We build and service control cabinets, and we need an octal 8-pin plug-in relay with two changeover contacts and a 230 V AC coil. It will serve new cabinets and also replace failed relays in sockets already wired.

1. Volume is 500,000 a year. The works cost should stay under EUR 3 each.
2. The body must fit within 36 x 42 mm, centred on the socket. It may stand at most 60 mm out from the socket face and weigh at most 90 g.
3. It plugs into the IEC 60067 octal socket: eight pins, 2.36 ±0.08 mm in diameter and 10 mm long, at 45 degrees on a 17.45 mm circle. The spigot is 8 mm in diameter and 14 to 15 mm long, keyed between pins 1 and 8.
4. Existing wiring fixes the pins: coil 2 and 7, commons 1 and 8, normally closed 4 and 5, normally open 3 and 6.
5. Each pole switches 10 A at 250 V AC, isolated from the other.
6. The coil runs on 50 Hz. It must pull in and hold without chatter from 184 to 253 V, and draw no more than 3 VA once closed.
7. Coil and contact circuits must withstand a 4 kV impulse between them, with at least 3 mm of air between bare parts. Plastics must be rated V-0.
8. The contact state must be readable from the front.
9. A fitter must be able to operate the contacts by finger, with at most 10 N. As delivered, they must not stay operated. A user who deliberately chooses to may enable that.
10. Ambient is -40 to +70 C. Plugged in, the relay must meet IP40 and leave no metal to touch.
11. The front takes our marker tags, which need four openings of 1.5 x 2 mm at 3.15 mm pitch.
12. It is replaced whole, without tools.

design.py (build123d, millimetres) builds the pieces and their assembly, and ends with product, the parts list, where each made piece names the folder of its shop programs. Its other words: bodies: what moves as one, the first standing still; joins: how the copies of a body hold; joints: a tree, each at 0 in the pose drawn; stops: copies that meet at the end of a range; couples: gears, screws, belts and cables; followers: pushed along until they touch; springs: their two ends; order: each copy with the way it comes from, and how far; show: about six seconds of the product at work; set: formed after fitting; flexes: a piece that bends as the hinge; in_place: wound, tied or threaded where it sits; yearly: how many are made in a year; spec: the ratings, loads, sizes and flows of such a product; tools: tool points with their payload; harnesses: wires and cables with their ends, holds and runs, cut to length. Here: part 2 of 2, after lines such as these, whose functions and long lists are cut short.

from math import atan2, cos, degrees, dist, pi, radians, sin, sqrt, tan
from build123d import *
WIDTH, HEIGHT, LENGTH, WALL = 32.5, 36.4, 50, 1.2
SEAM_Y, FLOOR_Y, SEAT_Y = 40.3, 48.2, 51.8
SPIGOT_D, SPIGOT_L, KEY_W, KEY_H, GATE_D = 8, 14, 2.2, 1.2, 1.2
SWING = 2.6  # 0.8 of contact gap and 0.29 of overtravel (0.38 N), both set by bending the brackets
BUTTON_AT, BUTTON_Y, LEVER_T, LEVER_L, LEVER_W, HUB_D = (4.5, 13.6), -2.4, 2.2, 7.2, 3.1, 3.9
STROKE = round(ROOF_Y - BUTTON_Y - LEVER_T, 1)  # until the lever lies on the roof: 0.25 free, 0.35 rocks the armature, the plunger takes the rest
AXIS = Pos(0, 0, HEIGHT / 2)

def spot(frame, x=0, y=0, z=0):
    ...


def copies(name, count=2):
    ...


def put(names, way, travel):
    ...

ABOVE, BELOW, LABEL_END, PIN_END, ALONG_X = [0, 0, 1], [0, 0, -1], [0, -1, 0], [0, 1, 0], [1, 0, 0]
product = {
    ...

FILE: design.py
    "order": [
        {"group": "coil", "steps": [{"put": ["Bobbin-1"]}, put(copies("Coil terminal"), PIN_END, 8),
                                    {"put": ["Winding-1"], "in_place": "wound"}, {"put": ["Coil wrap-1"], "in_place": "wound"}]},
        {"group": "core", "steps": [{"put": ["Core-1"]}, put("Shading ring-1", ABOVE, 8)]},
        {"group": "blades", "steps": [{"put": copies("Blade")}, put("Blade clamp-1", ABOVE, 10), put(copies("Moving contact"), ABOVE, 8)]},
        *[{"group": f"bracket {n}", "steps": [{"put": [f"Contact bracket-{n}"]}, put(f"Fixed contact-{n}", BELOW if n < 3 else ABOVE, 8)]}
          for n in (1, 2, 3, 4)],
        {"group": "armature", "steps": [{"put": ["Armature-1"]}, put("Carrier-1", ABOVE, 10), put("@blades", ABOVE, 10), put(copies("Rivet"), ABOVE, 12)]},
        # the core is riveted with pole and hinge edge on one flat anvil, which levels them
        {"group": "magnet", "steps": [{"put": ["Yoke-1"]}, put("@coil", ABOVE, 30), put("@core", ABOVE, 30), put("@armature", ABOVE, 12)]},
        # the links are soldered in their forks with their tips in a jig; the spring goes on last, when the contacts stop the armature
        {"group": "works", "steps": [{"put": ["Contact plate-1"]}, put([f"@bracket {n}" for n in (1, 2, 3, 4)], LABEL_END, 15),
                                     put(copies("NO link") + copies("NC link"), PIN_END, 25), put("Flag-1", LABEL_END, 15),
                                     put("@magnet", LABEL_END, 40), put("Wave washer-1", PIN_END, 28), put("Yoke screw-1", PIN_END, 28),
                                     put("Return spring-1", LABEL_END, 10)]},
        # spring and plunger go in after the button's legs have snapped, and keep them apart; stem and studs are staked together
        {"group": "cover", "steps": [{"put": ["Cover-1"]}, put("Top plate-1", LABEL_END, 8), put("Test button-1", LABEL_END, 12),
                                     put("Button spring-1", PIN_END, 52), put("Button plunger-1", PIN_END, 52)]},
        {"put": ["Base-1"]},
        put(copies("Pin", 8), PIN_END, 20),
        put("@works", LABEL_END, 25),
        put("@cover", LABEL_END, 52),
    ],
    "show": [{"move": move, "seconds": 1} for move in [{"pull in": SWING}, {"pull in": 0}] + [{"test": STROKE}, {"test": 0}] * 2],
    "spec": {
        "size": [WIDTH, SEAT_Y + SPIGOT_L - BUTTON_Y, HEIGHT], "grams": 92,
        "mates": [["Base-1", "relay 8 pin", spot(AXIS, y=SEAT_Y), PIN_END]],
        "swap": {"pull": LABEL_END, "grip": "Cover-1", "live": False, "tools": False},
        # the fault current holds behind the circuit's 10 A fuse, and IP40 in the socket
        "volts": 230, "amps": 10, "hz": 50, "ka": 1, "bil_kv": 4, "watts": 1.5, "watts_lost": 2.7, "ip": 40,
        "work": [{"drive": "test", "by": "finger", "out": "pull in", "travel": SWING}],
    },
}
